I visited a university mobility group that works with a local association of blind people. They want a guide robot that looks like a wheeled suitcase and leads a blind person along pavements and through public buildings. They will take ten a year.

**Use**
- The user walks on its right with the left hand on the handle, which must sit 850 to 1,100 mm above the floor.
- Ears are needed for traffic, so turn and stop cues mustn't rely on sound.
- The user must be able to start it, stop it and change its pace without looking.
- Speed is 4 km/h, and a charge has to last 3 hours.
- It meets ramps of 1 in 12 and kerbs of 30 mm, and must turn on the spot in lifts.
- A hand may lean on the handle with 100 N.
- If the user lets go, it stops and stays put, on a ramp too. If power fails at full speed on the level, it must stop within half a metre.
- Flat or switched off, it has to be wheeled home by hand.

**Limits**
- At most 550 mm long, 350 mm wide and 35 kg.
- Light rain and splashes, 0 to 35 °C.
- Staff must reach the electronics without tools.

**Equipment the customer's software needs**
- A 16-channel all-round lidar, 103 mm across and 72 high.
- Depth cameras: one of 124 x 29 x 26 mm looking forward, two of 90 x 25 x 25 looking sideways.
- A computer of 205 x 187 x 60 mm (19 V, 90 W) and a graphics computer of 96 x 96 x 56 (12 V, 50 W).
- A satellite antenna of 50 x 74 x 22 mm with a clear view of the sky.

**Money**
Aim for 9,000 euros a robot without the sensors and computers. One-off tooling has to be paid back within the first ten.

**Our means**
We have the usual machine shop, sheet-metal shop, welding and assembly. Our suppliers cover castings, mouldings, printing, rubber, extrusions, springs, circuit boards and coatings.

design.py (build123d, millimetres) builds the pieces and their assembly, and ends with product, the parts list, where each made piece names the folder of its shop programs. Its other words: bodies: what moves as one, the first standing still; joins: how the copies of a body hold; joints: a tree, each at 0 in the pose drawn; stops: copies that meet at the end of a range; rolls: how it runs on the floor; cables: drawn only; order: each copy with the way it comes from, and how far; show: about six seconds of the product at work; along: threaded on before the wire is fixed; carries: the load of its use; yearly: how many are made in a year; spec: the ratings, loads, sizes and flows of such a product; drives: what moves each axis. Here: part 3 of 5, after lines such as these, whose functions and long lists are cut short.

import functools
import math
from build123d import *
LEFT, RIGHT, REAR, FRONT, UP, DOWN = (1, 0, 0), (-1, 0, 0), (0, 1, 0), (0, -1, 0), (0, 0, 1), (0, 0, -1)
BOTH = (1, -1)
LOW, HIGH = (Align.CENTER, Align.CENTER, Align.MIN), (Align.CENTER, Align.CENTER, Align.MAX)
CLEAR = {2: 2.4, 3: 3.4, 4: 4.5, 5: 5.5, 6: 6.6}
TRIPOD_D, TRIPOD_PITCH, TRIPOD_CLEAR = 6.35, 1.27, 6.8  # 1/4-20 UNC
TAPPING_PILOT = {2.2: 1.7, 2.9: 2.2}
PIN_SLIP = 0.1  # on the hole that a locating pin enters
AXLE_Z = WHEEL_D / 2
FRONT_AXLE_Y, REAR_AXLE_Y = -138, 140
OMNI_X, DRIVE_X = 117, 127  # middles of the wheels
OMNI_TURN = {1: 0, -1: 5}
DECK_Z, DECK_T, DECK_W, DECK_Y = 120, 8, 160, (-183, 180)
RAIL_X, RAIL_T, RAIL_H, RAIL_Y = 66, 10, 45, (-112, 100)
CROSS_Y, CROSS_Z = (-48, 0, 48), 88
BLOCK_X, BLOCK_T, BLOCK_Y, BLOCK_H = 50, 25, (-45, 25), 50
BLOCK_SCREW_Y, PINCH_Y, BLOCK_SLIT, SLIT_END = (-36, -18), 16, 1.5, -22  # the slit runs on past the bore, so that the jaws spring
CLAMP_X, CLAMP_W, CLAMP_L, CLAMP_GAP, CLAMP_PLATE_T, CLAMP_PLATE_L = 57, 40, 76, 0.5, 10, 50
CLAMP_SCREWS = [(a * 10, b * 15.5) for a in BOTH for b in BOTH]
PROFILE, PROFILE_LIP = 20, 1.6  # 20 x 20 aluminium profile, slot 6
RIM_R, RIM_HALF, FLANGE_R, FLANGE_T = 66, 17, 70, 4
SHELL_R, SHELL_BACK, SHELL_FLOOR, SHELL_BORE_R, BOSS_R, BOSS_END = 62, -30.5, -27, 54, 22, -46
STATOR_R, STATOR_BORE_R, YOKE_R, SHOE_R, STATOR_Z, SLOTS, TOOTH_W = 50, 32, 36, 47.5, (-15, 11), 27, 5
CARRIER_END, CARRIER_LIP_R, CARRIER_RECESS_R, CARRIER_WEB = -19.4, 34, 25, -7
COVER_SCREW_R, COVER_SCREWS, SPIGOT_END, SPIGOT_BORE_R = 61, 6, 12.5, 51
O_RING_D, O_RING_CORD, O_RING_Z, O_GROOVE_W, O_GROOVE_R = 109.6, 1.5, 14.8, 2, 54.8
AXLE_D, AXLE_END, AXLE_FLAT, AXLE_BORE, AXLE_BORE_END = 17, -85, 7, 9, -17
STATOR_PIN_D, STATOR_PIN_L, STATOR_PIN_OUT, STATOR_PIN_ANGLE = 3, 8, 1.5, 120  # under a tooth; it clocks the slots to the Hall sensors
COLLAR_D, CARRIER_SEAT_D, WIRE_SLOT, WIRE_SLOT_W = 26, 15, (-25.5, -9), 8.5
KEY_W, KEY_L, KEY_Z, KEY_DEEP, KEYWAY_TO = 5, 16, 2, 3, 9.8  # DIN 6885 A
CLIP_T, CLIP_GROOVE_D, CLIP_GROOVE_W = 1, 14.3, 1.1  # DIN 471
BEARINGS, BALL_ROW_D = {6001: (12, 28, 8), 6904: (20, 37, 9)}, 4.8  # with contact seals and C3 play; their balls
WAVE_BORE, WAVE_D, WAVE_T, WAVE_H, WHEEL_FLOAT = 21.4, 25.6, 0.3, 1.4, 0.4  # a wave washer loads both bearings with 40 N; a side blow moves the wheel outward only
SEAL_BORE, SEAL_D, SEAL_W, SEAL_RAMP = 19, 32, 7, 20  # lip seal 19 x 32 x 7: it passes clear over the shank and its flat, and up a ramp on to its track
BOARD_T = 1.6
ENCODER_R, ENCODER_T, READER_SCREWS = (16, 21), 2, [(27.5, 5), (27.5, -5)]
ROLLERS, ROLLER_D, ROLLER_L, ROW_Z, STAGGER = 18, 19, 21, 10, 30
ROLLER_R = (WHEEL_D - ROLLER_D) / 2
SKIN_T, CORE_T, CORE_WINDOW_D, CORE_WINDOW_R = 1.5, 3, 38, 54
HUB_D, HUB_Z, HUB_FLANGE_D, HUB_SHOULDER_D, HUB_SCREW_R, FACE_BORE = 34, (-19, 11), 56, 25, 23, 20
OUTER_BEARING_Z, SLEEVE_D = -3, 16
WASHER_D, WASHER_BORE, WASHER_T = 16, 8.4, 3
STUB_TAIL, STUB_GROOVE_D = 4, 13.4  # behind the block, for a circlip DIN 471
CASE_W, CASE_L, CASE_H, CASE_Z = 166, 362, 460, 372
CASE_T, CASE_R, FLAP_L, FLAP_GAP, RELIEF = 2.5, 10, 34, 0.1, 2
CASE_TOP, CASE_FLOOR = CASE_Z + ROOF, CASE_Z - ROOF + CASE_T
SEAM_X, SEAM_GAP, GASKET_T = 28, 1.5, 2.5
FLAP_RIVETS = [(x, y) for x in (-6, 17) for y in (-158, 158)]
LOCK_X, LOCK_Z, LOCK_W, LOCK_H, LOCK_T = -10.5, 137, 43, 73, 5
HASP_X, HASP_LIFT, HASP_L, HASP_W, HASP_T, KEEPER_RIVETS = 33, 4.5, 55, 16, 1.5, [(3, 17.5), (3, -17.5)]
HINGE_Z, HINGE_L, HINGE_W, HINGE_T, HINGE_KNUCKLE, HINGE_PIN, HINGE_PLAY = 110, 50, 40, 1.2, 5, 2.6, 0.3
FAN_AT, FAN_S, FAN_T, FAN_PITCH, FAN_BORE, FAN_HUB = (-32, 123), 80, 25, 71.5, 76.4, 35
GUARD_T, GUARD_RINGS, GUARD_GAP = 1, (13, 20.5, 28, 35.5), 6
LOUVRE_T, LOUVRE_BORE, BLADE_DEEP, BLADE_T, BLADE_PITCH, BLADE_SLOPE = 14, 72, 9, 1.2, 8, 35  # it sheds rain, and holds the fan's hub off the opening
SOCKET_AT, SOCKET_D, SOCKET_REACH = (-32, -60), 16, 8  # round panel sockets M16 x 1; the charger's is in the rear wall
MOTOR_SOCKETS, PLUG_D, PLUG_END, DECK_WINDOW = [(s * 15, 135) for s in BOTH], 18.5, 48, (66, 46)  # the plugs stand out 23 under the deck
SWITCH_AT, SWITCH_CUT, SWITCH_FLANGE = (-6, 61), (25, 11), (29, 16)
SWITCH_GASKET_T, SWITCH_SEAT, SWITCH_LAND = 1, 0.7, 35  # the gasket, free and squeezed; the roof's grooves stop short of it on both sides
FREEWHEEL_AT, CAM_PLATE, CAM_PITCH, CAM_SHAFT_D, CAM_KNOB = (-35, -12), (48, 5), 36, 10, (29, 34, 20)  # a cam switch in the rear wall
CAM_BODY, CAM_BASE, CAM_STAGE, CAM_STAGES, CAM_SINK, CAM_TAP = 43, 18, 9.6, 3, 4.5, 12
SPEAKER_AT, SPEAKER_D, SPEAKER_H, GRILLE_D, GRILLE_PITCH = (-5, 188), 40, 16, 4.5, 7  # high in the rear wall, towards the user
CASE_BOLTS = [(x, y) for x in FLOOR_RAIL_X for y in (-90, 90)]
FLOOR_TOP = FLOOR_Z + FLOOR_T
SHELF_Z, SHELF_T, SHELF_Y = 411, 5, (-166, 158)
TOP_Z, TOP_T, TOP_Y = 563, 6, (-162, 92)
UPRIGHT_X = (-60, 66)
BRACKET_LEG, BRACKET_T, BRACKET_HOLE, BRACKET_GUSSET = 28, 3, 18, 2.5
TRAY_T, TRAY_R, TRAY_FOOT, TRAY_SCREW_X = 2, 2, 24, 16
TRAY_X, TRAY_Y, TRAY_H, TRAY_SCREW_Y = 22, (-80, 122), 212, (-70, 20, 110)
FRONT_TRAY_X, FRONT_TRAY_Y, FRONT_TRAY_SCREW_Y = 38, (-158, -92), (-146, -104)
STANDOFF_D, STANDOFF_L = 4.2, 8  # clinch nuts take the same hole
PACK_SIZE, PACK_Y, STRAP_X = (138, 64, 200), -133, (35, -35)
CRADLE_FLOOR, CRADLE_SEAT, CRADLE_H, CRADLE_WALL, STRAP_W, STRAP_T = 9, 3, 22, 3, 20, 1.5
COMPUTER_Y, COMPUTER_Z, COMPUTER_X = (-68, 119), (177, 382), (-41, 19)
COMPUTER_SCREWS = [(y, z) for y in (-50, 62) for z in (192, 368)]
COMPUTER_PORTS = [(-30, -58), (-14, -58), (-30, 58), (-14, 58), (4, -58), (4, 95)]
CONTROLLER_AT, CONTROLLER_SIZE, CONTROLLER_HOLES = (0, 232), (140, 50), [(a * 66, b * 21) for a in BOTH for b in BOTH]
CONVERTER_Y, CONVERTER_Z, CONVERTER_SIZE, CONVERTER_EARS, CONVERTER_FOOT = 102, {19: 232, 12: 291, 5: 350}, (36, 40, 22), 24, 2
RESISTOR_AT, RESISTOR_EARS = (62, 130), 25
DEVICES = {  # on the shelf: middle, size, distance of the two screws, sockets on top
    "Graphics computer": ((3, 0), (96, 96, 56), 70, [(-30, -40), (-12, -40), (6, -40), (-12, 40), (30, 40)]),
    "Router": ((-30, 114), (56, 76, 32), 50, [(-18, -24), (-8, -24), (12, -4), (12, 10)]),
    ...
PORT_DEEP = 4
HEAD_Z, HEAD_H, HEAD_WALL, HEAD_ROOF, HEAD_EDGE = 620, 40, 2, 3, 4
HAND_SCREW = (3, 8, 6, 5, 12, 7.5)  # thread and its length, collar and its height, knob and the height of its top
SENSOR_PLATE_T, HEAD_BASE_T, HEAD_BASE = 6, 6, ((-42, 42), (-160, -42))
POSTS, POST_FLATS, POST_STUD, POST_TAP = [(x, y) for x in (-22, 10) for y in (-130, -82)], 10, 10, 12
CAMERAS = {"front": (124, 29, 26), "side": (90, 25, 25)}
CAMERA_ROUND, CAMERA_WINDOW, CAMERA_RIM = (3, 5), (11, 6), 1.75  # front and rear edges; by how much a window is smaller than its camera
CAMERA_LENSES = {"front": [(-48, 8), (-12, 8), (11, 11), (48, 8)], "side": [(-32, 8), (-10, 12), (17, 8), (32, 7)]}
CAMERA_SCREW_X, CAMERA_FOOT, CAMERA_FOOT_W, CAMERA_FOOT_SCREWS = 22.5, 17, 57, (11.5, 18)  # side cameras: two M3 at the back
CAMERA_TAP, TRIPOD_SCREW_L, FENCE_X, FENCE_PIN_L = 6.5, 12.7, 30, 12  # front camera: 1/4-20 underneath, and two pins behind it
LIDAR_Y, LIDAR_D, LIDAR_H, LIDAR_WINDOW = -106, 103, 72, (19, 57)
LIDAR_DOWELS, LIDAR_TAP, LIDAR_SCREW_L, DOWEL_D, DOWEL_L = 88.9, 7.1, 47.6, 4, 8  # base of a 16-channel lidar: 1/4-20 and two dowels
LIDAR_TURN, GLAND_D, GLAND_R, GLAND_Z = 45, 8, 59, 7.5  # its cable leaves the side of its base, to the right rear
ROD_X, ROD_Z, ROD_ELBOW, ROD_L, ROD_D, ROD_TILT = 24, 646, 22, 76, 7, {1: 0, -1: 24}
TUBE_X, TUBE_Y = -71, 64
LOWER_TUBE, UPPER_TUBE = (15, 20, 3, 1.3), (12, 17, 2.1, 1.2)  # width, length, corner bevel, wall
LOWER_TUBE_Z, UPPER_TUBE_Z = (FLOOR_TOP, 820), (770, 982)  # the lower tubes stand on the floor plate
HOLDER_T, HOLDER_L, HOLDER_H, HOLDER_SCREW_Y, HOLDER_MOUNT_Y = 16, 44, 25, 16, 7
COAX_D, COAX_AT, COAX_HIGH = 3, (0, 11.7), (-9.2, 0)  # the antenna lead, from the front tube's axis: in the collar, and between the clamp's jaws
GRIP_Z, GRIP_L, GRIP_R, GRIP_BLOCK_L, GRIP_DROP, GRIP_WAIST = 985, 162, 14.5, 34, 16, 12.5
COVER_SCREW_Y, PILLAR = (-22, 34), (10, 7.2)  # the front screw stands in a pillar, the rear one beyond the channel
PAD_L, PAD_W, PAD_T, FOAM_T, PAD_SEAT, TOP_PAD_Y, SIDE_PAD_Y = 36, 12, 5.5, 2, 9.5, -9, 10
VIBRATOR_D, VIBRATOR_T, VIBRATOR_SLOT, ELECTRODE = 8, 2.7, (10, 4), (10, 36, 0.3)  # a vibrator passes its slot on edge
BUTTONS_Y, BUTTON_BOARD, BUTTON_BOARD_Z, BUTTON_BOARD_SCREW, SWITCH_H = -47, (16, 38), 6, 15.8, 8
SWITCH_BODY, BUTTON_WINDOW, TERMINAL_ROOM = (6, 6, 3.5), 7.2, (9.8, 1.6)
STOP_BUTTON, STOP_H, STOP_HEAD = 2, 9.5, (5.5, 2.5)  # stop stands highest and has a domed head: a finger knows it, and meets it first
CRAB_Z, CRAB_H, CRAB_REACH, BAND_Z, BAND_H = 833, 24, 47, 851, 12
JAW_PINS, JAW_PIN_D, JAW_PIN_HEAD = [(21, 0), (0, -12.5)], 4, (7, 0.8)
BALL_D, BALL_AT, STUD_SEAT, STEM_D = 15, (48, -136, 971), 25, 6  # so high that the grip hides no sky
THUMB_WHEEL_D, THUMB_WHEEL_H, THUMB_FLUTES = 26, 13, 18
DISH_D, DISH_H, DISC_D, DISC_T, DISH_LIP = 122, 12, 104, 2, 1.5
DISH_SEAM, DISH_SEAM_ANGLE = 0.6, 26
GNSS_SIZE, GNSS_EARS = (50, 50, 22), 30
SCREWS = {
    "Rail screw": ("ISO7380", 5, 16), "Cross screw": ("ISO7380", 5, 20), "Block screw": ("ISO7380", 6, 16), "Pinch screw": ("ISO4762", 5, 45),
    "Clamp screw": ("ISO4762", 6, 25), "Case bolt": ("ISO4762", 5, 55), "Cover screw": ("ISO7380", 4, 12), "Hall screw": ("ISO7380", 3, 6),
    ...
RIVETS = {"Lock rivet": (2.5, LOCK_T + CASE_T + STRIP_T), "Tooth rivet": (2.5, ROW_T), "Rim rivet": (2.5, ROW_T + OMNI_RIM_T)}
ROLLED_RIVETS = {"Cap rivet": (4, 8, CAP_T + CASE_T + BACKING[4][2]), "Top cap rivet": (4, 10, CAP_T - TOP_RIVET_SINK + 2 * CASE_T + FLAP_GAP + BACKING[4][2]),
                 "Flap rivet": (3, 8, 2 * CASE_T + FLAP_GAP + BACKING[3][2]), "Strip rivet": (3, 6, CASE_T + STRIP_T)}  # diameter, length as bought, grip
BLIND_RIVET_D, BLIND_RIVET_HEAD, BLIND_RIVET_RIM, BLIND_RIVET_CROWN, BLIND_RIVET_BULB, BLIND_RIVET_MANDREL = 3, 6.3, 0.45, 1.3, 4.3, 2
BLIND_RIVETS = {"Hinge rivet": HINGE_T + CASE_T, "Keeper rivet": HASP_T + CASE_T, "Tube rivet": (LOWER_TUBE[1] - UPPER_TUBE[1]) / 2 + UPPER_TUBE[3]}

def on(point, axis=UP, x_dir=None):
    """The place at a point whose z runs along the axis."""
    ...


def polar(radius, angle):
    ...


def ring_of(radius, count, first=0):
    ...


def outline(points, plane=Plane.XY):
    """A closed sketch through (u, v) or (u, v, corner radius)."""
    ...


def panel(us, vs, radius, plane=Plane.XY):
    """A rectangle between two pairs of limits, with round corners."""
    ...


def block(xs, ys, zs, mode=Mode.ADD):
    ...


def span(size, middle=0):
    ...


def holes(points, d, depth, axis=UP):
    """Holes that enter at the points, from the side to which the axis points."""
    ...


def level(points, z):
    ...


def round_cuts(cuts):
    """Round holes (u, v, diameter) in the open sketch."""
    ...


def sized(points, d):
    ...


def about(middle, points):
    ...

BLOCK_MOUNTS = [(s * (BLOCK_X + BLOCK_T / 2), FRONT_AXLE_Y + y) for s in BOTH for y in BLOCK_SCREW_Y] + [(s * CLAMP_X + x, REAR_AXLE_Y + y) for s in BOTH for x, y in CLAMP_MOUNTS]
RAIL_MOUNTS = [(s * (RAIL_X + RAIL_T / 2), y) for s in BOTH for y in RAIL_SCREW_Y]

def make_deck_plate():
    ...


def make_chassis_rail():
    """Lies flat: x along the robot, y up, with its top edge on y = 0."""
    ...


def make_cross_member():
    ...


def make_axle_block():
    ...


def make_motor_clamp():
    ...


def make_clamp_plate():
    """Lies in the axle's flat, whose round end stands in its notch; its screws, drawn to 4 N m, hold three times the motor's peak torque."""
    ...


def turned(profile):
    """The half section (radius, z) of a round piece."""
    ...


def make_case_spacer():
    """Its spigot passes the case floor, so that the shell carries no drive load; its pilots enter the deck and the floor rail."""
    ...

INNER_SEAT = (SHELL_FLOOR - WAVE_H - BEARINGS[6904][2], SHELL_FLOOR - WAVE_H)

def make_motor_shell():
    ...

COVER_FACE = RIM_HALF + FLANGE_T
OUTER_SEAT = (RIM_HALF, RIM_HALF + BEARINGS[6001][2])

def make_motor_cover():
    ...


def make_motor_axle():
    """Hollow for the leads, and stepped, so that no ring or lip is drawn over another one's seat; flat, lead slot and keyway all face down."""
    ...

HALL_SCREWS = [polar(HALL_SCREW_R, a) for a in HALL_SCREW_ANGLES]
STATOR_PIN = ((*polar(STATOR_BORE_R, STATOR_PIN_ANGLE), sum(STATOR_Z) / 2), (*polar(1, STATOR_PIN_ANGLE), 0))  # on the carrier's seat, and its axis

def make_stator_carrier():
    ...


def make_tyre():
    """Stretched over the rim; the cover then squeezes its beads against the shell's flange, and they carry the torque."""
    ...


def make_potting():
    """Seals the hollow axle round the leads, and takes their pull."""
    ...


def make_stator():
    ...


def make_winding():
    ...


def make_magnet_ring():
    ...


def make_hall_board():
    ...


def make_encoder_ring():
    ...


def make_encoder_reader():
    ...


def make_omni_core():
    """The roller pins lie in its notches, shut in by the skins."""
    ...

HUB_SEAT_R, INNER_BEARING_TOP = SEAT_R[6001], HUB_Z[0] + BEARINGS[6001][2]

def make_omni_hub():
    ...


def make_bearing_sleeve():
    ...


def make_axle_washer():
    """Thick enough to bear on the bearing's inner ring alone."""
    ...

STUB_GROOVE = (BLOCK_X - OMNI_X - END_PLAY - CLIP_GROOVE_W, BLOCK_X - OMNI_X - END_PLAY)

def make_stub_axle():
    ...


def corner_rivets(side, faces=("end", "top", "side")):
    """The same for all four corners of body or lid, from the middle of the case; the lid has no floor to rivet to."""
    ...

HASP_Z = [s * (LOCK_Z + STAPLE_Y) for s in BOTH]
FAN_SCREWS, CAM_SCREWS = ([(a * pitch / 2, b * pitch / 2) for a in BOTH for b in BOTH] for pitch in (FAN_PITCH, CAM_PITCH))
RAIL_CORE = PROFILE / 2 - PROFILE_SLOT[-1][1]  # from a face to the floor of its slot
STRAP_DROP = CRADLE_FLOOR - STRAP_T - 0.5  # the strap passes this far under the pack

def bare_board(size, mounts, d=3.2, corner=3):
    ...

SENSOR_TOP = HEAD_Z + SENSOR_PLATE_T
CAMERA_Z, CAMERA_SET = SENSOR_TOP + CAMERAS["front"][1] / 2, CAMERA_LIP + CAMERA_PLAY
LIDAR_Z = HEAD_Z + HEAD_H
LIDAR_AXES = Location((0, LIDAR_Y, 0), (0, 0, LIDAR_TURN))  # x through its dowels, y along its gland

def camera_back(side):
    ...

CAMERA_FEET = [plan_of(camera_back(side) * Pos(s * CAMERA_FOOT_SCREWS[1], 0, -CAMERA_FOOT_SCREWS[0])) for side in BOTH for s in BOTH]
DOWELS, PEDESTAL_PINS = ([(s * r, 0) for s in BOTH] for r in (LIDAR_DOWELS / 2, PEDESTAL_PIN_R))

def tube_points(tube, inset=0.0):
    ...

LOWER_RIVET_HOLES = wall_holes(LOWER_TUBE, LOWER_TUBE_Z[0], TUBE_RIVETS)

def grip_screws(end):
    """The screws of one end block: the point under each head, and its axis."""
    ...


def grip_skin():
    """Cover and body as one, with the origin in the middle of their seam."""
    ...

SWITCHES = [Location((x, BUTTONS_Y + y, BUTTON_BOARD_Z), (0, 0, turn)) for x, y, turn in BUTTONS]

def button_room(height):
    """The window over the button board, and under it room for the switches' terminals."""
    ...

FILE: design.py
def make_button_potting():
    """Poured round the sealed switches, it covers their terminals and shuts the window."""
    with BuildPart() as potting:
        add(button_room(SWITCH_BODY[2] - 0.3))
        with Locations(*SWITCHES):
            add(make_tact_switch(), mode=Mode.SUBTRACT)
    return potting.part


def make_grip_cover():
    with BuildPart() as cover:
        add(grip_skin())
        split(bisect_by=Plane.XY, keep=Keep.TOP)
        with BuildSketch(Plane.XY.offset(GRIP_R - 1.8)):  # the flat round the buttons
            with Locations((0, BUTTONS_Y)):
                SlotOverall(32, 16, rotation=90)
        extrude(amount=3, mode=Mode.SUBTRACT)
        add(button_room(GRIP_R), mode=Mode.SUBTRACT)
        holes([(0, BUTTONS_Y + s * BUTTON_BOARD_SCREW, BUTTON_BOARD_Z) for s in BOTH], TAPPING_PILOT[2.2], 5.5, DOWN)
        holes([(0, y, 0) for y in COVER_SCREW_Y], TAPPING_PILOT[2.9], 7.5, DOWN)
    return cover.part


def make_vibrator_pad():
    with BuildPart() as pad:
        extrude(panel(span(PAD_L), span(PAD_W), 3), amount=PAD_T)
        fillet(pad.faces().sort_by(Axis.Z)[-1].edges(), 1)
        holes([(0, 0, 0)], VIBRATOR_D + 0.2, VIBRATOR_T + 0.3, DOWN)
    return pad.part


def make_pad_foam():
    with BuildPart() as foam:
        with BuildSketch():
            RectangleRounded(PAD_L, PAD_W, 3)
            SlotOverall(*VIBRATOR_SLOT, mode=Mode.SUBTRACT)
        extrude(amount=FOAM_T)
    return foam.part


def make_touch_electrode():
    with BuildPart() as foil:
        extrude(panel(span(ELECTRODE[0]), span(ELECTRODE[1]), 2), amount=ELECTRODE[2])
    return foil.part


DISC_Z = DISH_H - DISH_LIP - DISC_T
GNSS_SCREWS = [(0, s * GNSS_EARS) for s in BOTH]
TRIPOD_NUT = (11.1, 5.6)  # across flats, thick


def make_antenna_dish():
    """Carries the ground disc, and guards its edge."""
    with BuildPart() as dish:
        revolve(turned([(TRIPOD_CLEAR / 2, 0), (GNSS_EARS + 5, 0), (DISC_D / 2 - 4, DISC_Z - 2), (DISH_D / 2, DISC_Z - 1, 1.5), (DISH_D / 2, DISH_H, 2),
                        (DISC_D / 2 + 0.3, DISH_H, 1), (DISC_D / 2 + 0.3, DISC_Z), (TRIPOD_CLEAR / 2, DISC_Z)]), Axis.Z)
        with BuildSketch(Plane.XY.offset(DISC_Z)):
            RegularPolygon(TRIPOD_NUT[0] / 2 + 0.15, 6, major_radius=False)
        extrude(amount=-TRIPOD_NUT[1] - 0.9, mode=Mode.SUBTRACT)
        holes(level(GNSS_SCREWS, DISC_Z), 5, 7)
        with Locations(Location((*polar((DISC_D + DISH_D) / 4, DISH_SEAM_ANGLE), DISH_H), (0, 0, DISH_SEAM_ANGLE))):  # the joint in its edge
            Box(DISH_D - DISC_D, DISH_SEAM, 2 * DISH_SEAM, mode=Mode.SUBTRACT)
    return dish.part


def make_ground_disc():
    with BuildPart() as disc:
        with BuildSketch():
            Circle(DISC_D / 2)
            round_cuts(sized(GNSS_SCREWS, CLEAR[4]))
        extrude(amount=DISC_T)
    return disc.part


# Bought units

def make_lidar():
    with BuildPart() as lidar:
        Cylinder(LIDAR_D / 2, LIDAR_H, align=LOW)
        chamfer(lidar.edges().filter_by(GeomType.CIRCLE), 0.8)
        revolve(turned([(LIDAR_D / 2 - 3, LIDAR_WINDOW[0]), (LIDAR_D, LIDAR_WINDOW[0]), (LIDAR_D, LIDAR_WINDOW[1]), (LIDAR_D / 2 - 3, LIDAR_WINDOW[1])]), Axis.Z, mode=Mode.SUBTRACT)
        holes([(0, 0, 0)], TRIPOD_D, LIDAR_TAP, DOWN)
        holes(level(DOWELS, 0), DOWEL_D + PIN_SLIP, 5.5, DOWN)
        with Locations(on((0, GLAND_R, GLAND_Z), REAR)):
            Cylinder(GLAND_D / 2, GLAND_R - LIDAR_D / 2 + 1, align=HIGH)
    return lidar.part


def make_lidar_window():
    with BuildPart() as window:
        Cylinder(LIDAR_D / 2 - 0.5, LIDAR_WINDOW[1] - LIDAR_WINDOW[0], align=LOW)
        Hole(LIDAR_D / 2 - 3)
    return window.part


def glass_size(kind):
    return [size - less - 2 * CAMERA_RIM for size, less in zip(CAMERAS[kind], CAMERA_WINDOW)]


CAMERA_TRIPOD = (0, -CAMERAS["front"][1] / 2, -CAMERAS["front"][2] / 2)
CAMERA_TAPS = [(s * CAMERA_SCREW_X, 0, -CAMERAS["side"][2]) for s in BOTH]


def make_camera(kind):
    """Its front lies on z = 0."""
    w, h, deep = CAMERAS[kind]
    with BuildPart() as camera:
        with BuildSketch():
            SlotOverall(w, h)
        extrude(amount=-deep)
        for end, radius in zip((-1, 0), CAMERA_ROUND):
            fillet(camera.faces().sort_by(Axis.Z)[end].edges(), radius)
        with BuildSketch():
            SlotOverall(*glass_size(kind))
        extrude(amount=-3, mode=Mode.SUBTRACT)
        if kind == "front":
            holes([CAMERA_TRIPOD], TRIPOD_D, CAMERA_TAP, FRONT)
        else:
            holes(CAMERA_TAPS, 3, CAMERA_TAP, DOWN)
    return camera.part


def make_camera_glass(kind):
    with BuildPart() as glass:
        with BuildSketch():
            SlotOverall(*glass_size(kind))
        extrude(amount=-3)
        for x, d in CAMERA_LENSES[kind]:
            holes([(x, 0, 0)], d, 1.5)
            with Locations((x, 0, -1.5)):
                Cone(d / 2 - 1, d / 4, 1.2, align=LOW)
    return glass.part


def make_rod_base():
    """Bulkhead socket and elbow; its flange lies on z = 0."""
    with BuildPart() as base:
        Cylinder(4.5, ROD_ELBOW - ROD_D / 2 - 1, align=LOW)
        Cylinder(3, 7, align=HIGH)
        block(span(2.4), span(5), (0, ROD_ELBOW + 2.5))
        with Locations(on((0, 0, ROD_ELBOW), LEFT)):
            Cylinder(1, ROD_D)
    return base.part


def make_rod_antenna():
    with BuildPart() as rod:
        revolve(turned([(0, -4), (ROD_D / 2 + 0.5, -4, 2), (ROD_D / 2 + 0.5, 12), (ROD_D / 2 - 0.3, ROD_L, 2), (0, ROD_L)]), Axis.Z)
        block(span(2.4), span(2 * ROD_D), (-5, 5.5), Mode.SUBTRACT)
        holes([(ROD_D, 0, 0)], 2, 2 * ROD_D, LEFT)
    return rod.part


def make_crab_clamp():
    """Its origin is on the tube's axis; its ball points to +x."""
    with BuildPart() as clamp:
        extrude(outline([(-12, -14, 6), (8, -18, 10), (30, -11, 5), (30, 11, 5), (8, 19, 10), (-12, 18, 6)]), amount=CRAB_H / 2, both=True)
        chamfer(clamp.faces().filter_by(Axis.Z).edges(), 1.2)
        extrude(outline(tube_points(UPPER_TUBE)), amount=CRAB_H, both=True, mode=Mode.SUBTRACT)
        block((-15, 13), span(5), span(CRAB_H), Mode.SUBTRACT)  # the mouth between the jaws
        holes(level(JAW_PINS, CRAB_H / 2), JAW_PIN_D, CRAB_H)
        with Locations(on((17, 12, 0), REAR)):  # the screw that shuts them
            Cylinder(3, 12, align=LOW)
        with Locations(on((17, 22, 0), REAR)):
            Cylinder(7, 6, align=LOW)
        with Locations(on((29, 0, 0), LEFT)):
            Cylinder(7.5, 5, align=LOW)
            Cylinder(3, CRAB_REACH - 29, align=LOW)
        with Locations((CRAB_REACH, 0, 0)):
            Sphere(BALL_D / 2)
    return clamp.part


def make_jaw_pin():
    across, high = JAW_PIN_HEAD
    with BuildPart() as pin:
        Cylinder(JAW_PIN_D / 2, CRAB_H)
        with Locations(*[on((0, 0, s * CRAB_H / 2), (0, 0, s)) for s in BOTH]):
            Cone(across / 2, across / 2 - high, high, align=LOW)
    return pin.part


CRAB_BALL = Vector(TUBE_X + CRAB_REACH, -TUBE_Y, CRAB_Z)
ARM = Vector(BALL_AT) - CRAB_BALL
ARM_PLACE = on(CRAB_BALL, ARM, Vector(-ARM.Y, ARM.X, 0))  # z from ball to ball, x along the screw
ARM_SCREW_Z = 0.45 * ARM.length


ARM_THREAD = ((12, 0, ARM_SCREW_Z), (-8, 0, ARM_SCREW_Z))


def make_ball_arm():
    """Two cheeks that one screw draws on to both balls."""
    with BuildPart() as arm:
        with BuildSketch(Plane.YZ.offset(4.5)):
            with Locations((0, ARM.length / 2)):
                SlotCenterToCenter(ARM.length, 18, rotation=90)
        extrude(amount=6.5)
        fillet(arm.faces().sort_by(Axis.X)[-1].edges(), 4)
        mirror(about=Plane.YZ)
        with Locations(on((0, 0, ARM_SCREW_Z), LEFT)):
            Cylinder(4, 24)
        with Locations((0, 0, 0), (0, 0, ARM.length)):
            Sphere(BALL_D / 2, rotation=(0, 0, 90), mode=Mode.SUBTRACT)
        with Locations(ARM_PLACE.inverse() * on(CRAB_BALL, RIGHT)):  # the notch for the clamp's stem
            Cylinder(3.3, 20, align=LOW, mode=Mode.SUBTRACT)
        holes([ARM_THREAD[0]], 5, 20, LEFT)
    return arm.part


def make_arm_lever():
    with BuildPart() as lever:
        with Locations(on(ARM_THREAD[0], LEFT)):
            Cylinder(2.5, 20, align=HIGH)
            Cylinder(5, 9, align=LOW)
        with Locations(on((17, 0, ARM_SCREW_Z), (6, -4, -8))):
            Cylinder(2.3, 32, align=LOW)
    return lever.part


def make_ball_stud():
    with BuildPart() as stud:
        Sphere(BALL_D / 2)
        Cylinder(STEM_D / 2, STUD_SEAT, align=LOW)
        with Locations((0, 0, STUD_SEAT)):
            Cylinder(TRIPOD_D / 2, DISC_Z - 0.6, align=LOW)
    return stud.part


def make_thumb_wheel():
    """Its origin is under the dish."""
    with BuildPart() as wheel:
        Cylinder(THUMB_WHEEL_D / 2, THUMB_WHEEL_H, align=HIGH)
        chamfer(wheel.faces().sort_by(Axis.Z)[0].edges(), 1.5)
        holes(level(ring_of(THUMB_WHEEL_D / 2 + 0.6, THUMB_FLUTES), 0), 2.6, THUMB_WHEEL_H)
        Hole(STEM_D / 2)
    return wheel.part


def make_satellite_antenna():
    w, l, h = GNSS_SIZE
    with BuildPart() as antenna:
        extrude(panel(span(w), span(l), 10), amount=h - 7)
        chamfer(antenna.faces().sort_by(Axis.Z)[-1].edges(), 1.5)
        extrude(panel(span(w - 6), span(l - 6), 8), amount=h)
        chamfer(antenna.faces().sort_by(Axis.Z)[-1].edges(), 2)
        extrude(panel(span(26), span(14), 2, Plane.XY.offset(h)), amount=-0.6, mode=Mode.SUBTRACT)
        with BuildSketch():
            SlotCenterToCenter(2 * GNSS_EARS, 14, rotation=90)
        extrude(amount=4)
        with Locations(on((-16, l / 2, 7), REAR)):  # cable exit
            Cylinder(3, 6)
        holes(level(GNSS_SCREWS, 4), CLEAR[4], 4)
    return antenna.part


def make_cable_band():
    reach = COAX_HIGH[0] - COAX_D
    loop = [(7.5, -10, 3.5), (7.5, 10, 3.5), (-7, 10, 3), (reach, 2, 3), (reach, -2, 3), (-7, -10, 3)]
    with BuildPart() as band:
        with BuildSketch():
            add(outline(loop))
            add(outline(tube_points(UPPER_TUBE)), mode=Mode.SUBTRACT)
            round_cuts([(*COAX_HIGH, COAX_D + 0.6)])
        extrude(amount=BAND_H)
    return band.part


PACK_PLUG = (58, 18)  # from the middle of the pack's top


def make_battery_pack():
    w, l, h = PACK_SIZE
    with BuildPart() as pack:
        extrude(panel(span(w), span(l), 4), amount=h)
        chamfer(pack.faces().filter_by(Axis.Z).edges(), 1)
        block(span(16, PACK_PLUG[0]), span(16, PACK_PLUG[1]), (h, h + 10))  # XT60 socket
        for s in BOTH:  # the screws of its side covers
            holes([(s * w / 2, y, z) for y in (-24, 24) for z in range(28, h, 36)], 5, 1, (s, 0, 0))
    return pack.part


def make_battery_strap():
    _, l, h = PACK_SIZE
    with BuildPart() as strap:
        with BuildSketch(Plane.YZ):
            add(panel(span(l + 2 * STRAP_T), (-STRAP_DROP - STRAP_T, h + STRAP_T), STRAP_T))
            with Locations((0, (h - STRAP_DROP) / 2)):
                Rectangle(l, h + STRAP_DROP, mode=Mode.SUBTRACT)
        extrude(amount=STRAP_W / 2, both=True)
    return strap.part


def ports(points, top):
    with Locations(*level(points, top)):
        Box(9, 7, PORT_DEEP, align=HIGH, mode=Mode.SUBTRACT)


COMPUTER_FEET = [(TRAY_X, y, z - COMPUTER_Z[0]) for y, z in COMPUTER_SCREWS]


def make_main_computer():
    height = COMPUTER_Z[1] - COMPUTER_Z[0]
    with BuildPart() as computer:
        extrude(panel(COMPUTER_Y, (0, height), 6, Plane.YZ.offset(COMPUTER_X[0])), amount=COMPUTER_X[1] - COMPUTER_X[0])
        with Locations(*[on(foot, LEFT) for foot in COMPUTER_FEET]):
            Cylinder(6, TRAY_X - COMPUTER_X[1], align=HIGH)
        holes(COMPUTER_FEET, 4, 9, LEFT)
        ports(COMPUTER_PORTS, height)
        with Locations(*[(sum(COMPUTER_X) / 2, y, z) for y in COMPUTER_Y for z in range(30, 180, 12)]):  # vents
            Box(40, 6, 5, mode=Mode.SUBTRACT)
    return computer.part


def make_device(name):
    _, (w, l, h), screws, sockets = DEVICES[name]
    with BuildPart() as device:
        extrude(panel(span(w), span(l), 3), amount=h)
        chamfer(device.faces().sort_by(Axis.Z)[-1].edges(), 1)
        holes([(0, s * screws / 2, 0) for s in BOTH], 3, 6, DOWN)
        ports(sockets, h)
        if name == "Graphics computer":  # its fan's grille, and the fins under it
            for r in (12, 18, 24, 30):
                revolve(turned([(r - 3, h - 3), (r, h - 3), (r, h), (r - 3, h)]), Axis.Z, mode=Mode.SUBTRACT)
            with Locations(*[(s * w / 2, y, h - 18) for s in BOTH for y in range(-36, 37, 8)]):
                Box(8, 4, 22, mode=Mode.SUBTRACT)
    return device.part

CONTROLLER_TERMINALS = {"left": (-42, -1), "right": (20, -1), "brake": (48, -1), "left sensors": (-22, -1), "right sensors": (36, -1), "supply": (-38, 1), "usb": (-56, 1)}  # along it, and which edge


def make_motor_controller():
    with BuildPart() as controller:
        add(bare_board(CONTROLLER_SIZE, CONTROLLER_HOLES))
        for name, (u, edge) in CONTROLLER_TERMINALS.items():
            wide = 20 if name in ("left", "right", "supply") else 10
            block(span(wide, u), (edge * 15, edge * CONTROLLER_SIZE[1] / 2), (BOARD_T, 18))
        with Locations(*[(u, 4, BOARD_T) for u in range(-49, 50, 14)]):
            Cylinder(5, 13, align=LOW)
        with Locations(*[(u, -8, BOARD_T) for u in range(-55, 56, 10)]):
            Box(6, 7, 1.5, align=LOW)
        block((10, 56), (17, 22), (BOARD_T, 10))
    return controller.part


def make_converter():
    w, l, h = CONVERTER_SIZE
    with BuildPart() as converter:
        extrude(panel(span(w), span(l), 2), amount=h)
        extrude(panel(span(14), span(2 * CONVERTER_EARS + 8), 3), amount=CONVERTER_FOOT)
        with Locations(*[(0, v, h) for v in range(-15, 16, 5)]):
            Box(w, 2.5, 8, mode=Mode.SUBTRACT)
        holes([(0, s * CONVERTER_EARS, CONVERTER_FOOT) for s in BOTH], CLEAR[3], CONVERTER_FOOT)
    return converter.part


def make_brake_resistor():
    with BuildPart() as resistor:
        block(span(16), span(2 * RESISTOR_EARS - 10), (0, 16))
        extrude(panel(span(16), span(2 * RESISTOR_EARS + 10), 2), amount=2)
        with Locations(*[(u, 0, 16) for u in (-4, 0, 4)]):
            Box(2, 2 * RESISTOR_EARS, 4, mode=Mode.SUBTRACT)
        holes([(0, s * RESISTOR_EARS, 2) for s in BOTH], CLEAR[3], 2)
    return resistor.part


def make_fan_frame():
    with BuildPart() as frame:
        with BuildSketch():
            RectangleRounded(FAN_S, FAN_S, 4)
            round_cuts([(0, 0, FAN_BORE)] + sized(FAN_SCREWS, 4.3))
        extrude(amount=FAN_T)
        Cylinder(FAN_HUB / 2, 2.4, align=LOW)
        with PolarLocations((FAN_BORE + FAN_HUB) / 4, 4):
            Box((FAN_BORE - FAN_HUB) / 2 + 2, 3.8, 2.4, align=LOW)
    return frame.part


def make_fan_rotor():
    with BuildPart() as rotor:
        with Locations((0, 0, 2.4)):
            Cylinder(FAN_HUB / 2, FAN_T - 3, align=LOW)
        with Locations(*[Rot(0, 0, 360 * k / 7) * Location(((FAN_BORE + FAN_HUB) / 4 - 1.5, 0, FAN_T / 2 + 1), (55, 0, 0)) for k in range(7)]):
            Box((FAN_BORE - FAN_HUB) / 2, 20, 1)
    return rotor.part


def make_fan_guard():
    """Keeps fingers out of the fan while the lid is open."""
    with BuildPart() as guard:
        with BuildSketch():
            RectangleRounded(FAN_S, FAN_S, 4)
            for r in reversed(GUARD_RINGS):
                Circle(r + GUARD_GAP / 2, mode=Mode.SUBTRACT)
                Circle(r - GUARD_GAP / 2)
            for turn in (45, -45):
                Rectangle(FAN_S, 2, rotation=turn)
            round_cuts(sized(FAN_SCREWS, CLEAR[4]))
        extrude(amount=GUARD_T)
    return guard.part


def make_speaker():
    with BuildPart() as speaker:
        revolve(turned([(0, -5), (8, -5), (SPEAKER_D / 2 - 3, 0), (SPEAKER_D / 2, 0), (SPEAKER_D / 2, -2.5), (11, -9), (11, -SPEAKER_H), (0, -SPEAKER_H)]), Axis.Z)
    return speaker.part


def make_main_switch():
    """Its origin is under its flange."""
    (w, l), grip = SWITCH_CUT, CASE_T + SWITCH_SEAT
    with BuildPart() as switch:
        extrude(panel(*map(span, SWITCH_FLANGE), 2), amount=2)
        extrude(outline([(-5, 2), (5, 2), (5, 8, 1.5), (0, 5.5), (-5, 5, 1.5)], Plane.YZ), amount=w / 2, both=True)
        block(span(w - 0.2), span(l - 0.2), (-16, 0))
        for s in BOTH:  # the barbs that hold it in its cut-out, and keep its gasket squeezed
            extrude(outline([(s * (w / 2 - 0.5), -grip), (s * (w / 2 + 0.5), -grip), (s * (w / 2 - 0.5), -grip - 7)], Plane.XZ), amount=3, both=True)
    return switch.part


def make_switch_gasket():
    with BuildPart() as gasket:
        with BuildSketch():
            RectangleRounded(*SWITCH_FLANGE, 2)
            Rectangle(*SWITCH_CUT, mode=Mode.SUBTRACT)
        extrude(amount=SWITCH_GASKET_T)
    return gasket.part


def cam_terminal(stage, across, way):
    """Each stage has two terminals on top (way 1) and two underneath."""
    return across * CAM_BODY / 4, way * (CAM_BODY / 2 - CAM_SINK), CAM_BASE + (stage + 0.5) * CAM_STAGE


def make_freewheel_switch():
    """Lies on the inside of the rear wall at z = 0, with y up."""
    with BuildPart() as switch:
        extrude(panel(span(CAM_BODY), span(CAM_BODY), 4), amount=CAM_BASE + CAM_STAGES * CAM_STAGE + 2)
        with Locations(*[Pos(cam_terminal(stage, across, way)) * Pos(0, way * CAM_SINK) for stage in range(CAM_STAGES) for across in BOTH for way in BOTH]):
            Box(CAM_BODY / 5, 2 * CAM_SINK, CAM_STAGE - 2.6, mode=Mode.SUBTRACT)
        holes(level(CAM_SCREWS, 0), 4, CAM_TAP, DOWN)
        holes([(0, 0, 0)], CAM_SHAFT_D - 4, CAM_PLATE[1] + 1, DOWN)
    return switch.part


def make_freewheel_knob():
    """With its sealing front plate, which lies on the outside of the wall at z = 0."""
    (side, thick), (disc, grip, high) = CAM_PLATE, CAM_KNOB
    with BuildPart() as knob:
        extrude(panel(span(side), span(side), 3), amount=thick)
        Cylinder(disc / 2, thick + 3, align=LOW)
        with BuildSketch():
            SlotOverall(grip, 8, rotation=90)
        extrude(amount=thick + high)
        fillet(knob.faces().sort_by(Axis.Z)[-1].edges(), 1)
        Cylinder(CAM_SHAFT_D / 2 - 2.1, CASE_T + thick, align=HIGH)
        holes(level(CAM_SCREWS, thick), 4.2, thick)
        holes(level(CAM_SCREWS, thick), 8.2, thick / 2)
    return knob.part


def make_panel_socket(contacts):
    """Its contacts (x, y, diameter) are live, and are sunk in the insulator; the wall lies under z = 0."""
    r = SOCKET_D / 2
    with BuildPart() as socket:
        revolve(turned([(0, SOCKET_REACH), (r, SOCKET_REACH), (r, 2), (9.5, 2), (9.5, 0), (r, 0), (r, -SOCKET_REACH), (0, -SOCKET_REACH)]), Axis.Z)
        for x, y, d in contacts:
            holes([(x, y, SOCKET_REACH)], d, 6)
        block((r - 2.5, r - 1), span(1.5), (3, SOCKET_REACH), Mode.SUBTRACT)  # keyway
    return socket.part


def make_motor_plug():
    """Its ribbed sleeve, long enough to be gripped under the deck, screws on to the socket, whose origin it shares."""
    with BuildPart() as plug:
        with BuildSketch(Plane.XY.offset(2.5)):
            Circle(PLUG_D / 2)
            round_cuts(sized(ring_of(PLUG_D / 2 + 0.5, 12), 2))
        extrude(amount=PLUG_END - 2.5)
        holes([(0, 0, SOCKET_REACH)], SOCKET_D, SOCKET_REACH)
    return plug.part


def make_grommet(d, bore, wall, flange, lip):
    """The wall lies under z = 0; the tapered lip is pushed through it."""
    r, thick = d / 2, min(flange, 2)
    with BuildPart() as grommet:
        revolve(turned([(bore / 2, thick, 0.4), (r + flange, thick, 0.4), (r + flange, 0), (r, 0), (r, -wall), (r + lip, -wall),
                        (r + lip, -wall - lip), (r - lip, -wall - 3 * lip), (bore / 2, -wall - 3 * lip, 0.4)]), Axis.Z)
    return grommet.part


def make_tact_switch():
    with BuildPart() as switch:
        Box(*SWITCH_BODY, align=LOW)
        Cylinder(1.75, SWITCH_H, align=LOW)
        with Locations(*[(0, s * 2.25, 0) for s in BOTH]):
            Box(9, 0.7, 0.3, align=LOW)
    return switch.part


def make_stop_switch():
    across, high = STOP_HEAD
    with BuildPart() as switch:
        add(make_tact_switch())
        with Locations((0, 0, STOP_H)):
            Cylinder(across / 2, high, align=HIGH)
        fillet(switch.faces().sort_by(Axis.Z)[-1].edges(), 1.5)
    return switch.part


def make_vibrator():
    with BuildPart() as motor:
        Cylinder(VIBRATOR_D / 2, VIBRATOR_T, align=HIGH)
    return motor.part


# Standard parts

SCREW_HEADS = {"ISO4762": {2: (3.8, 2), 4: (7, 4), 5: (8.5, 5), 6: (10, 6), TRIPOD_D: (9.5, 6.35)}, "ISO7380": {3: (5.7, 1.65), 4: (7.6, 2.2), 5: (9.5, 2.75), 6: (10.5, 3.3)},
               "TAPPING": {2.2: (4.2, 1.8), 2.9: (5.5, 2.4)}}


@functools.cache
def make_screw(kind, d, length):
    across, high = SCREW_HEADS[kind][d]
    head = {"ISO4762": [(across / 2, 0.9 * high), (0.45 * across, high)], "ISO7380": [(across / 2, 0.15 * high), (0.45 * across, 0.4 * high), (0.35 * across, 0.78 * high), (0.2 * across, high)],
            "TAPPING": [(across / 2, 0.58 * high), (0.33 * across, high)]}[kind]
    tip = [(0.1 * d, -length), (d / 2, 0.8 * d - length)] if kind == "TAPPING" else [(0.38 * d, -length), (d / 2, 0.12 * d - length)]
    with BuildPart() as screw:
        revolve(turned([(0, -length), *tip, (d / 2, 0), (across / 2, 0), *head, (0, high)]), Axis.Z)
        with BuildSketch(Plane.XY.offset(high)):
            if kind == "TAPPING":
                Rectangle(d, 0.25 * d)
                Rectangle(0.25 * d, d)
            else:
                RegularPolygon(d * (0.4 if kind == "ISO4762" else 0.3), 6, major_radius=False)
        extrude(amount=-0.55 * high, mode=Mode.SUBTRACT)
    return screw.part


def screw(name):
    return make_screw(*SCREWS[name])


def make_housing_screw():
    """Knurled, so that the sensor head opens by hand."""
    d, length, collar, foot, knob, high = HAND_SCREW
    with BuildPart() as screw:
        revolve(turned([(0, -length), (0.38 * d, -length), (d / 2, 0.12 * d - length), (d / 2, 0), (collar / 2, 0), (collar / 2, foot), (knob / 2, foot), (knob / 2, high), (0, high)]), Axis.Z)
        holes(level(ring_of(knob / 2 + 0.2, 20), high), 1, high - foot)
    return screw.part


@functools.cache
def make_rivet(d, grip):
    r, high = 0.875 * d, 0.6 * d
    with BuildPart() as rivet:
        with BuildSketch(Plane.XZ):
            with BuildLine():
                ThreePointArc((0, high), (0.6 * r, 0.72 * high), (r, 0))
                Polyline((r, 0), (d / 2, 0), (d / 2, -grip), (r, -grip))
                ThreePointArc((r, -grip), (0.6 * r, -grip - 0.72 * high), (0, -grip - high))
                Line((0, -grip - high), (0, high))
            make_face()
        revolve(axis=Axis.Z)
    return rivet.part


@functools.cache
def make_rolled_rivet(d, grip):
    """A semi-tubular rivet with an oval head, as set."""
    r, head, high, bore, roll = d / 2, 0.875 * d, 0.3 * d, 0.35 * d, 0.75 * d
    with BuildPart() as rivet:
        with BuildSketch(Plane.XZ):
            with BuildLine():
                ThreePointArc((0, high), (head / 2, 0.82 * high), (head, high / 4))
                Polyline((head, high / 4), (head, 0), (r, 0), (r, -grip), (roll, -grip))
                ThreePointArc((roll, -grip), ((roll + bore) / 2, -grip - 0.18 * d), (bore, -grip))
                Polyline((bore, -grip), (bore, 0.2 * d - grip), (0, 0.3 * d - grip), (0, high))
            make_face()
        revolve(axis=Axis.Z)
    return rivet.part


def rivet(name):
    return make_rivet(*RIVETS[name]) if name in RIVETS else make_rolled_rivet(*ROLLED_RIVETS[name][::2])


def make_blind_rivet(name):
    bore, back = BLIND_RIVET_MANDREL / 2, -BLIND_RIVETS[name]
    with BuildPart() as body:
        with BuildSketch(Plane.XZ):
            with BuildLine():
                Polyline((BLIND_RIVET_HEAD / 2, BLIND_RIVET_RIM), (BLIND_RIVET_HEAD / 2, 0), (BLIND_RIVET_D / 2, 0), (BLIND_RIVET_D / 2, back))
                Spline((BLIND_RIVET_D / 2, back), (BLIND_RIVET_BULB / 2, back - 0.4 * BLIND_RIVET_D), (0.54 * BLIND_RIVET_D, back - BLIND_RIVET_D),
                       tangents=((1, 0), (-0.2, -1)))  # swollen by the mandrel
                Polyline((0.54 * BLIND_RIVET_D, back - BLIND_RIVET_D), (bore, back - BLIND_RIVET_D), (bore, BLIND_RIVET_CROWN))
                ThreePointArc((bore, BLIND_RIVET_CROWN), (0.32 * BLIND_RIVET_HEAD, BLIND_RIVET_RIM + 0.72 * (BLIND_RIVET_CROWN - BLIND_RIVET_RIM)), (BLIND_RIVET_HEAD / 2, BLIND_RIVET_RIM))
            make_face()
        revolve(axis=Axis.Z)
    return body.part


def make_rivet_mandrel(name):
    top, tail = 0.3 * BLIND_RIVET_CROWN, -BLIND_RIVETS[name] - BLIND_RIVET_D
    with BuildPart() as mandrel:
        with Locations((0, 0, (top + tail) / 2)):
            Cylinder(BLIND_RIVET_MANDREL / 2, top - tail)  # broken off inside the head
        with Locations((0, 0, tail - 0.2 * BLIND_RIVET_D)):
            Cylinder(0.46 * BLIND_RIVET_D, 0.4 * BLIND_RIVET_D)
        fillet(mandrel.edges().group_by(Axis.Z)[0], 0.25 * BLIND_RIVET_D)
    return mandrel.part


@functools.cache
def make_nut(d, across, high):
    with BuildPart() as nut:
        with BuildSketch():
            RegularPolygon(across / 2, 6, major_radius=False)
            Circle(d / 2, mode=Mode.SUBTRACT)
        extrude(amount=high)
    return nut.part


def make_lock_nut(d, across, high, overall):
    with BuildPart() as nut:
        add(make_nut(d, across, high))
        revolve(turned([(d / 2, high), (0.47 * across, high), (0.4 * across, overall), (d / 2, overall)]), Axis.Z)
    return nut.part


def make_clinch_nut(d, shank, across, high):
    with BuildPart() as nut:
        Cylinder(across / 2, high, align=LOW)
        Cylinder(shank / 2, 0.9, align=HIGH)
        Hole(d / 2)
    return nut.part


def make_circlip(groove):
    r = groove / 2
    with BuildPart() as clip:
        with BuildSketch():
            with Locations((0, -0.4)):
                Circle(r + 1.8)
            with Locations((0, r + 0.5)):
                RectangleRounded(10, 5.4, 1.5)
            round_cuts([(0, 0, 2 * r)] + sized([(s * 3.3, r + 1.2) for s in BOTH], 1.7))
            with Locations((0, r)):
                Rectangle(3.3, 2 * r, mode=Mode.SUBTRACT)
        extrude(amount=CLIP_T)
    return clip.part


def make_spring_pin(d, length):
    with BuildPart() as pin:
        add(make_pin(d, length))
        Hole(0.3 * d)
        block(span(0.5), (0, d / 2), (0, length), Mode.SUBTRACT)
    return pin.part


POST_L = HEAD_Z - HEAD_BASE_T - TOP_Z - TOP_T


def make_sensor_post():
    """A hexagon standoff; its stud points down from z = 0."""
    with BuildPart() as post:
        with BuildSketch():
            RegularPolygon(POST_FLATS / 2, 6, major_radius=False)
        extrude(amount=POST_L)
        Cylinder(3, POST_STUD, align=HIGH)
        holes([(0, 0, POST_L)], 6, POST_TAP)
    return post.part


@functools.cache
def make_ring(bore, d, high):
    """A washer, insert, standoff or bearing ring."""
    with BuildPart() as ring:
        Cylinder(d / 2, high, align=LOW)
        Hole(bore / 2)
    return ring.part


def ball_row(size, play, mode):
    bore, d, wide = BEARINGS[size]
    with Locations((0, 0, wide / 2)):
        Torus((bore + d) / 4, BALL_ROW_D / 2 + play, mode=mode)


def make_inner_ring(size):
    bore, d, wide = BEARINGS[size]
    with BuildPart() as ring:
        add(make_ring(bore, round(bore + 0.32 * (d - bore), 1), wide))
        ball_row(size, 0.03, Mode.SUBTRACT)
    return ring.part


def make_outer_ring(size):
    bore, d, wide = BEARINGS[size]
    with BuildPart() as ring:
        add(make_ring(round(bore + 0.32 * (d - bore) + 0.55, 1), d, wide))
        ball_row(size, 0, Mode.ADD)
    return ring.part


def make_insert():
    with BuildPart() as insert:
        Cylinder(2.5, 6, align=HIGH)
        Hole(2)
    return insert.part


@functools.cache
def make_pin(d, length):
    with BuildPart() as pin:
        Cylinder(d / 2, length, align=LOW)
        chamfer(pin.edges().filter_by(GeomType.CIRCLE), d / 10)
    return pin.part


def make_slot_nut():
    """Its sprung ball presses on the floor of the slot, so that it stays where it is put."""
    with BuildPart() as nut:
        extrude(outline([(-5, 0), (-5, -2.1), (-4, -3.1), (4, -3.1), (5, -2.1), (5, 0), (2.9, 0), (2.9, 1.3), (-2.9, 1.3), (-2.9, 0)], Plane.YZ.offset(-4.5)), amount=12, dir=LEFT)
        Hole(2.5)
        with Locations((5.2, 0, 1.5 + PROFILE_LIP - RAIL_CORE)):
            Sphere(1.5)
    return nut.part


def make_key():
    with BuildPart() as key:
        with BuildSketch():
            SlotOverall(KEY_L, KEY_W)
        extrude(amount=KEY_W)
    return key.part


def make_lip_seal():
    r, big = SEAL_BORE / 2, SEAL_D / 2
    with BuildPart() as seal:
        revolve(turned([(big - 0.5, 0), (big, 0.7), (big, SEAL_W - 0.7), (big - 0.5, SEAL_W), (big - 1.8, SEAL_W), (big - 1.8, 2),
                        (r + 2.1, 2), (r + 2.5, 6), (r + 1.6, 6.6), (r, 5), (r + 1.4, 2), (r + 1.5, 0)]), Axis.Z)
    return seal.part


def make_wave_washer():
    """Three waves, at their working height."""
    rise = (WAVE_H - WAVE_T) / 2
    with BuildPart() as washer:
        rims = [Edge.make_spline([(*polar(d / 2, a), rise + polar(rise, 3 * a)[0]) for a in range(0, 360, 10)], periodic=True) for d in (WAVE_BORE, WAVE_D)]
        extrude(Face.make_surface_from_curves(*rims), amount=WAVE_T, dir=UP)
    return washer.part


def make_o_ring(bore, cord):
    with BuildPart() as ring:
        Torus((bore + cord) / 2, cord / 2)
    return ring.part


# Places

MOTORS = [on((s * DRIVE_X, REAR_AXLE_Y, AXLE_Z), (s, 0, 0), (0, s, 0)) for s in BOTH]
STUBS = [on((s * OMNI_X, FRONT_AXLE_Y, AXLE_Z), (s, 0, 0), (0, s, 0)) for s in BOTH]
OMNIS = [stub * Rot(0, 0, OMNI_TURN[s]) for s, stub in zip(BOTH, STUBS)]
ROWS = [omni * place for omni in OMNIS for place in (Pos(0, 0, ROW_Z), Rot(0, 0, STAGGER) * Pos(0, 0, -ROW_Z))]  # outer and inner, left and right
ROLLER_PLACES = [row * Rot(0, 0, 360 * k / ROLLERS) * on((ROLLER_R, 0, 0), REAR) for row in ROWS for k in range(ROLLERS)]
CASE = Pos(0, 0, CASE_Z)
LOCKS = [CASE * on((LOCK_X, -CASE_L / 2, s * LOCK_Z), FRONT, (s, 0, 0)) for s in BOTH]
HASPS = [CASE * on((HASP_X, -CASE_L / 2, z), FRONT, LEFT) for z in HASP_Z]
HINGES = [CASE * on((SEAM_X, CASE_L / 2, s * HINGE_Z), REAR, LEFT) for s in BOTH]
HINGE_PINS = [CASE * Pos(SEAM_X, (CASE_L + HINGE_KNUCKLE) / 2, s * HINGE_Z + (HINGE_L - HINGE_PLAY) / 2) for s in BOTH]
LOUVRE, FREEWHEEL = (CASE * on((x, CASE_L / 2 - CASE_T, z), FRONT, LEFT) for x, z in (FAN_AT, FREEWHEEL_AT))
FAN = LOUVRE * Pos(0, 0, LOUVRE_T)
SOCKET = CASE * on((SOCKET_AT[0], CASE_L / 2, SOCKET_AT[1]), REAR)
FLOOR_SOCKETS = [on((x, y, CASE_FLOOR - CASE_T), DOWN) for x, y in MOTOR_SOCKETS]
SPEAKER = CASE * on((SPEAKER_AT[0], CASE_L / 2 - CASE_T, SPEAKER_AT[1]), REAR)
BRACKETS = [on((x, s * PROFILE / 2, z), (s * way, 0, 0), (0, s, 0)) for z, way in ((FLOOR_TOP, 1), (SHELF_Z, -1)) for x in UPRIGHT_X for s in BOTH]
TUBES = [Location((TUBE_X, s * TUBE_Y, 0), (0, 0, 90 - 90 * s)) for s in BOTH]
HOLDERS = [Pos(TUBE_X, s * TUBE_Y, z - HOLDER_H / 2) for z in (SHELF_Z, TOP_Z) for s in BOTH]
GRIP = Pos(TUBE_X, 0, GRIP_Z)
COLLARS = [Pos(TUBE_X, s * TUBE_Y, CASE_TOP) for s in BOTH]
LIDAR = Pos(0, 0, LIDAR_Z) * LIDAR_AXES
DISH = Pos(BALL_AT) * Pos(0, 0, STUD_SEAT)
BOARD_X, FRONT_BOARD_X = TRAY_X + STANDOFF_L, FRONT_TRAY_X + STANDOFF_L


def corner_place(side, sy, sz):
    turn = {(1, 1): (0, 0, 0), (1, -1): (180, 0, 0), (-1, 1): (0, 0, 180), (-1, -1): (0, 180, 0)}[side, sz]
    return CASE * Location((side * CASE_W / 2, sy * CASE_L / 2, sz * CASE_H / 2), turn)


def corners(side, hand):
    """The two corners of body or lid that take the cap of this hand."""
    return [(side, hand * side * sz, sz) for sz in BOTH]


def on_tray(x, points):
    return [on((x, y, z), LEFT, REAR) for y, z in points]


def on_end(points, way, lift=0.0):
    return [CASE * on((x, way[1] * (CASE_L / 2 + lift), z), way) for x, z in points]


def on_level(points, z, axis=UP):
    return [on(p, axis) for p in level(points, z)]


def on_bracket(side):
    return camera_back(side) * on((0, SENSOR_TOP - CAMERA_Z, 0), REAR, LEFT)


def on_camera(side):
    return [camera_back(side) * on((s * CAMERA_SCREW_X, 0, -TRAY_T), DOWN) for s in BOTH]


def under(places, name):
    """Where the washers of these rivets lie."""
    return [place * Pos(0, 0, -ROLLED_RIVETS[name][2]) for place in places]


def copies_at(places, piece):
    return [place * piece for place in places]


def within(places, inner):
    return [place * spot for place in places for spot in inner]


CAP_RIVET_PLACES, TOP_RIVET_PLACES = ([CASE * on(*spot) for side in (-1, 1) for spot in corner_rivets(side, faces)] for faces in (("end", "side"), ("top",)))
CAP_WASHER_PLACES = under(CAP_RIVET_PLACES, "Cap rivet") + under(TOP_RIVET_PLACES, "Top cap rivet")
FLAP_RIVET_PLACES = [CASE * p for s in BOTH for p in on_level(FLAP_RIVETS, s * CASE_H / 2, (0, 0, s))]
BRACKET_SCREW_PLACES = within(BRACKETS, [on((BRACKET_HOLE, BRACKET_T, 0), REAR), on((BRACKET_T, BRACKET_HOLE, 0), LEFT)])
CAMERA_SCREW_PLACES = on_camera(1) + on_camera(-1) + on_level(CAMERA_FEET, SENSOR_TOP + TRAY_T)
TUBE_RIVET_PLACES = within(TUBES, [Pos(0, 0, LOWER_TUBE_Z[0]) * on(*spot) for spot in LOWER_RIVET_HOLES])
GRIP_SCREW_PLACES = [GRIP * on(*spot) for spot in grip_screws(1) + grip_screws(-1)]

if __name__ == "__main__":
    assembly = Compound(children=[
        Pos(0, 0, DECK_Z) * make_deck_plate(),  # Deck plate-1
        *copies_at([on((x, 0, DECK_Z), LEFT, REAR) for x in (RAIL_X, -RAIL_X - RAIL_T)], make_chassis_rail()),  # Chassis rail
        *copies_at(on_level(RAIL_MOUNTS, DECK_Z + DECK_T), screw("Rail screw")),  # Rail screw
        *copies_at([on((-RAIL_X, y, CROSS_Z), LEFT, REAR) for y in CROSS_Y], make_cross_member()),  # Cross member
        *copies_at([on((s * (RAIL_X + RAIL_T), y, CROSS_Z), (s, 0, 0)) for s in BOTH for y in CROSS_Y], screw("Cross screw")),  # Cross screw
        *copies_at([Pos(s * (BLOCK_X + BLOCK_T / 2), FRONT_AXLE_Y, AXLE_Z) for s in BOTH], make_axle_block()),  # Axle block
        *copies_at([Pos(s * CLAMP_X, REAR_AXLE_Y, AXLE_Z) for s in BOTH], make_motor_clamp()),  # Motor clamp
        *copies_at(on_level(BLOCK_MOUNTS, DECK_Z + DECK_T), screw("Block screw")),  # Block screw
        *copies_at([on((s * (BLOCK_X + BLOCK_T / 2), FRONT_AXLE_Y + PINCH_Y, DECK_Z - BLOCK_H), DOWN) for s in BOTH], screw("Pinch screw")),  # Pinch screw
        *copies_at([Location((s * CLAMP_X, REAR_AXLE_Y, AXLE_Z - AXLE_FLAT - CLAMP_PLATE_T), (0, 0, 90 - 90 * s)) for s in BOTH], make_clamp_plate()),  # Clamp plate
        *copies_at([p for s in BOTH for p in on_level(about((s * CLAMP_X, REAR_AXLE_Y), CLAMP_SCREWS), AXLE_Z - AXLE_FLAT - CLAMP_PLATE_T, DOWN)], screw("Clamp screw")),  # Clamp screw
        *copies_at(on_level(CASE_BOLTS, DECK_Z + DECK_T), make_case_spacer()),  # Case spacer
        *copies_at(on_level(CASE_BOLTS, DECK_Z, DOWN), screw("Case bolt")),  # Case bolt

        *copies_at(MOTORS, make_motor_axle()),  # Motor axle
        *copies_at(within(MOTORS, [on((0, KEY_DEEP - CARRIER_SEAT_D / 2, KEY_Z), FRONT, UP)]), make_key()),  # Key
        *copies_at(MOTORS, make_stator_carrier()),  # Stator carrier
        *copies_at(within(MOTORS, [on(*STATOR_PIN) * Pos(0, 0, STATOR_PIN_OUT - STATOR_PIN_L)]), make_spring_pin(STATOR_PIN_D, STATOR_PIN_L)),  # Stator pin
        *copies_at(within(MOTORS, [Pos(0, 0, STATOR_Z[1])]), make_circlip(CLIP_GROOVE_D)),  # Circlip
        *copies_at(MOTORS, make_potting()),  # Potting
        *copies_at(MOTORS, make_stator()),  # Stator
        *copies_at(MOTORS, make_winding()),  # Winding
        *copies_at(within(MOTORS, [Pos(0, 0, CARRIER_END - BOARD_T)]), make_hall_board()),  # Hall board
        *copies_at(within(MOTORS, on_level(HALL_SCREWS, CARRIER_END - BOARD_T, DOWN)), screw("Hall screw")),  # Hall screw
        *copies_at(within(MOTORS, [Pos(0, 0, STATOR_Z[1])]), make_encoder_reader()),  # Encoder reader
        *copies_at(within(MOTORS, on_level(READER_SCREWS, STATOR_Z[1] + 1.2)), screw("Reader screw")),  # Reader screw
        *copies_at(within(MOTORS, [Pos(0, 0, INNER_SEAT[0])]), make_inner_ring(6904)),  # Shell bearing inner
        *copies_at(within(MOTORS, [Pos(0, 0, INNER_SEAT[0])]), make_outer_ring(6904)),  # Shell bearing outer
        *copies_at(within(MOTORS, [Pos(0, 0, INNER_SEAT[1])]), make_wave_washer()),  # Wave washer
        *copies_at(within(MOTORS, [Pos(0, 0, OUTER_SEAT[0])]), make_inner_ring(6001)),  # Cover bearing inner
        *copies_at(within(MOTORS, [Pos(0, 0, OUTER_SEAT[0])]), make_outer_ring(6001)),  # Cover bearing outer
        *copies_at(MOTORS, make_motor_shell()),  # Motor shell
        *copies_at(within(MOTORS, [Pos(0, 0, BOSS_END)]), make_lip_seal()),  # Lip seal
        *copies_at(MOTORS, make_magnet_ring()),  # Magnet ring
        *copies_at(MOTORS, make_tyre()),  # Tyre
        *copies_at(MOTORS, make_motor_cover()),  # Motor cover
        *copies_at(within(MOTORS, [Pos(0, 0, O_RING_Z)]), make_o_ring(O_RING_D, O_RING_CORD)),  # O-ring
        *copies_at(within(MOTORS, [Pos(0, 0, RIM_HALF)]), make_encoder_ring()),  # Encoder ring
        *copies_at(within(MOTORS, on_level(ring_of(COVER_SCREW_R, COVER_SCREWS, 30), COVER_FACE)), screw("Cover screw")),  # Cover screw

        *copies_at(STUBS, make_stub_axle()),  # Stub axle
        *copies_at(within(STUBS, [Pos(0, 0, STUB_GROOVE[0])]), make_circlip(STUB_GROOVE_D)),  # Stub circlip
        *copies_at(within(STUBS, [Pos(0, 0, HUB_Z[0]), Pos(0, 0, OUTER_BEARING_Z)]), make_inner_ring(6001)),  # Hub bearing inner
        *copies_at(within(STUBS, [Pos(0, 0, HUB_Z[0]), Pos(0, 0, OUTER_BEARING_Z)]), make_outer_ring(6001)),  # Hub bearing outer
        *copies_at(within(STUBS, [Pos(0, 0, INNER_BEARING_TOP)]), make_bearing_sleeve()),  # Bearing sleeve
        *copies_at(within(STUBS, [Pos(0, 0, OUTER_BEARING_Z + BEARINGS[6001][2])]), make_axle_washer()),  # Axle washer
        *copies_at(within(STUBS, [Pos(0, 0, OUTER_BEARING_Z + BEARINGS[6001][2] + WASHER_T)]), make_lock_nut(8, 13, 6.8, 9.2)),  # Axle nut
        *copies_at(OMNIS, make_omni_hub()),  # Omni hub
        *copies_at(within(ROWS, [Pos(0, 0, -CORE_T / 2)]), make_omni_core()),  # Omni core
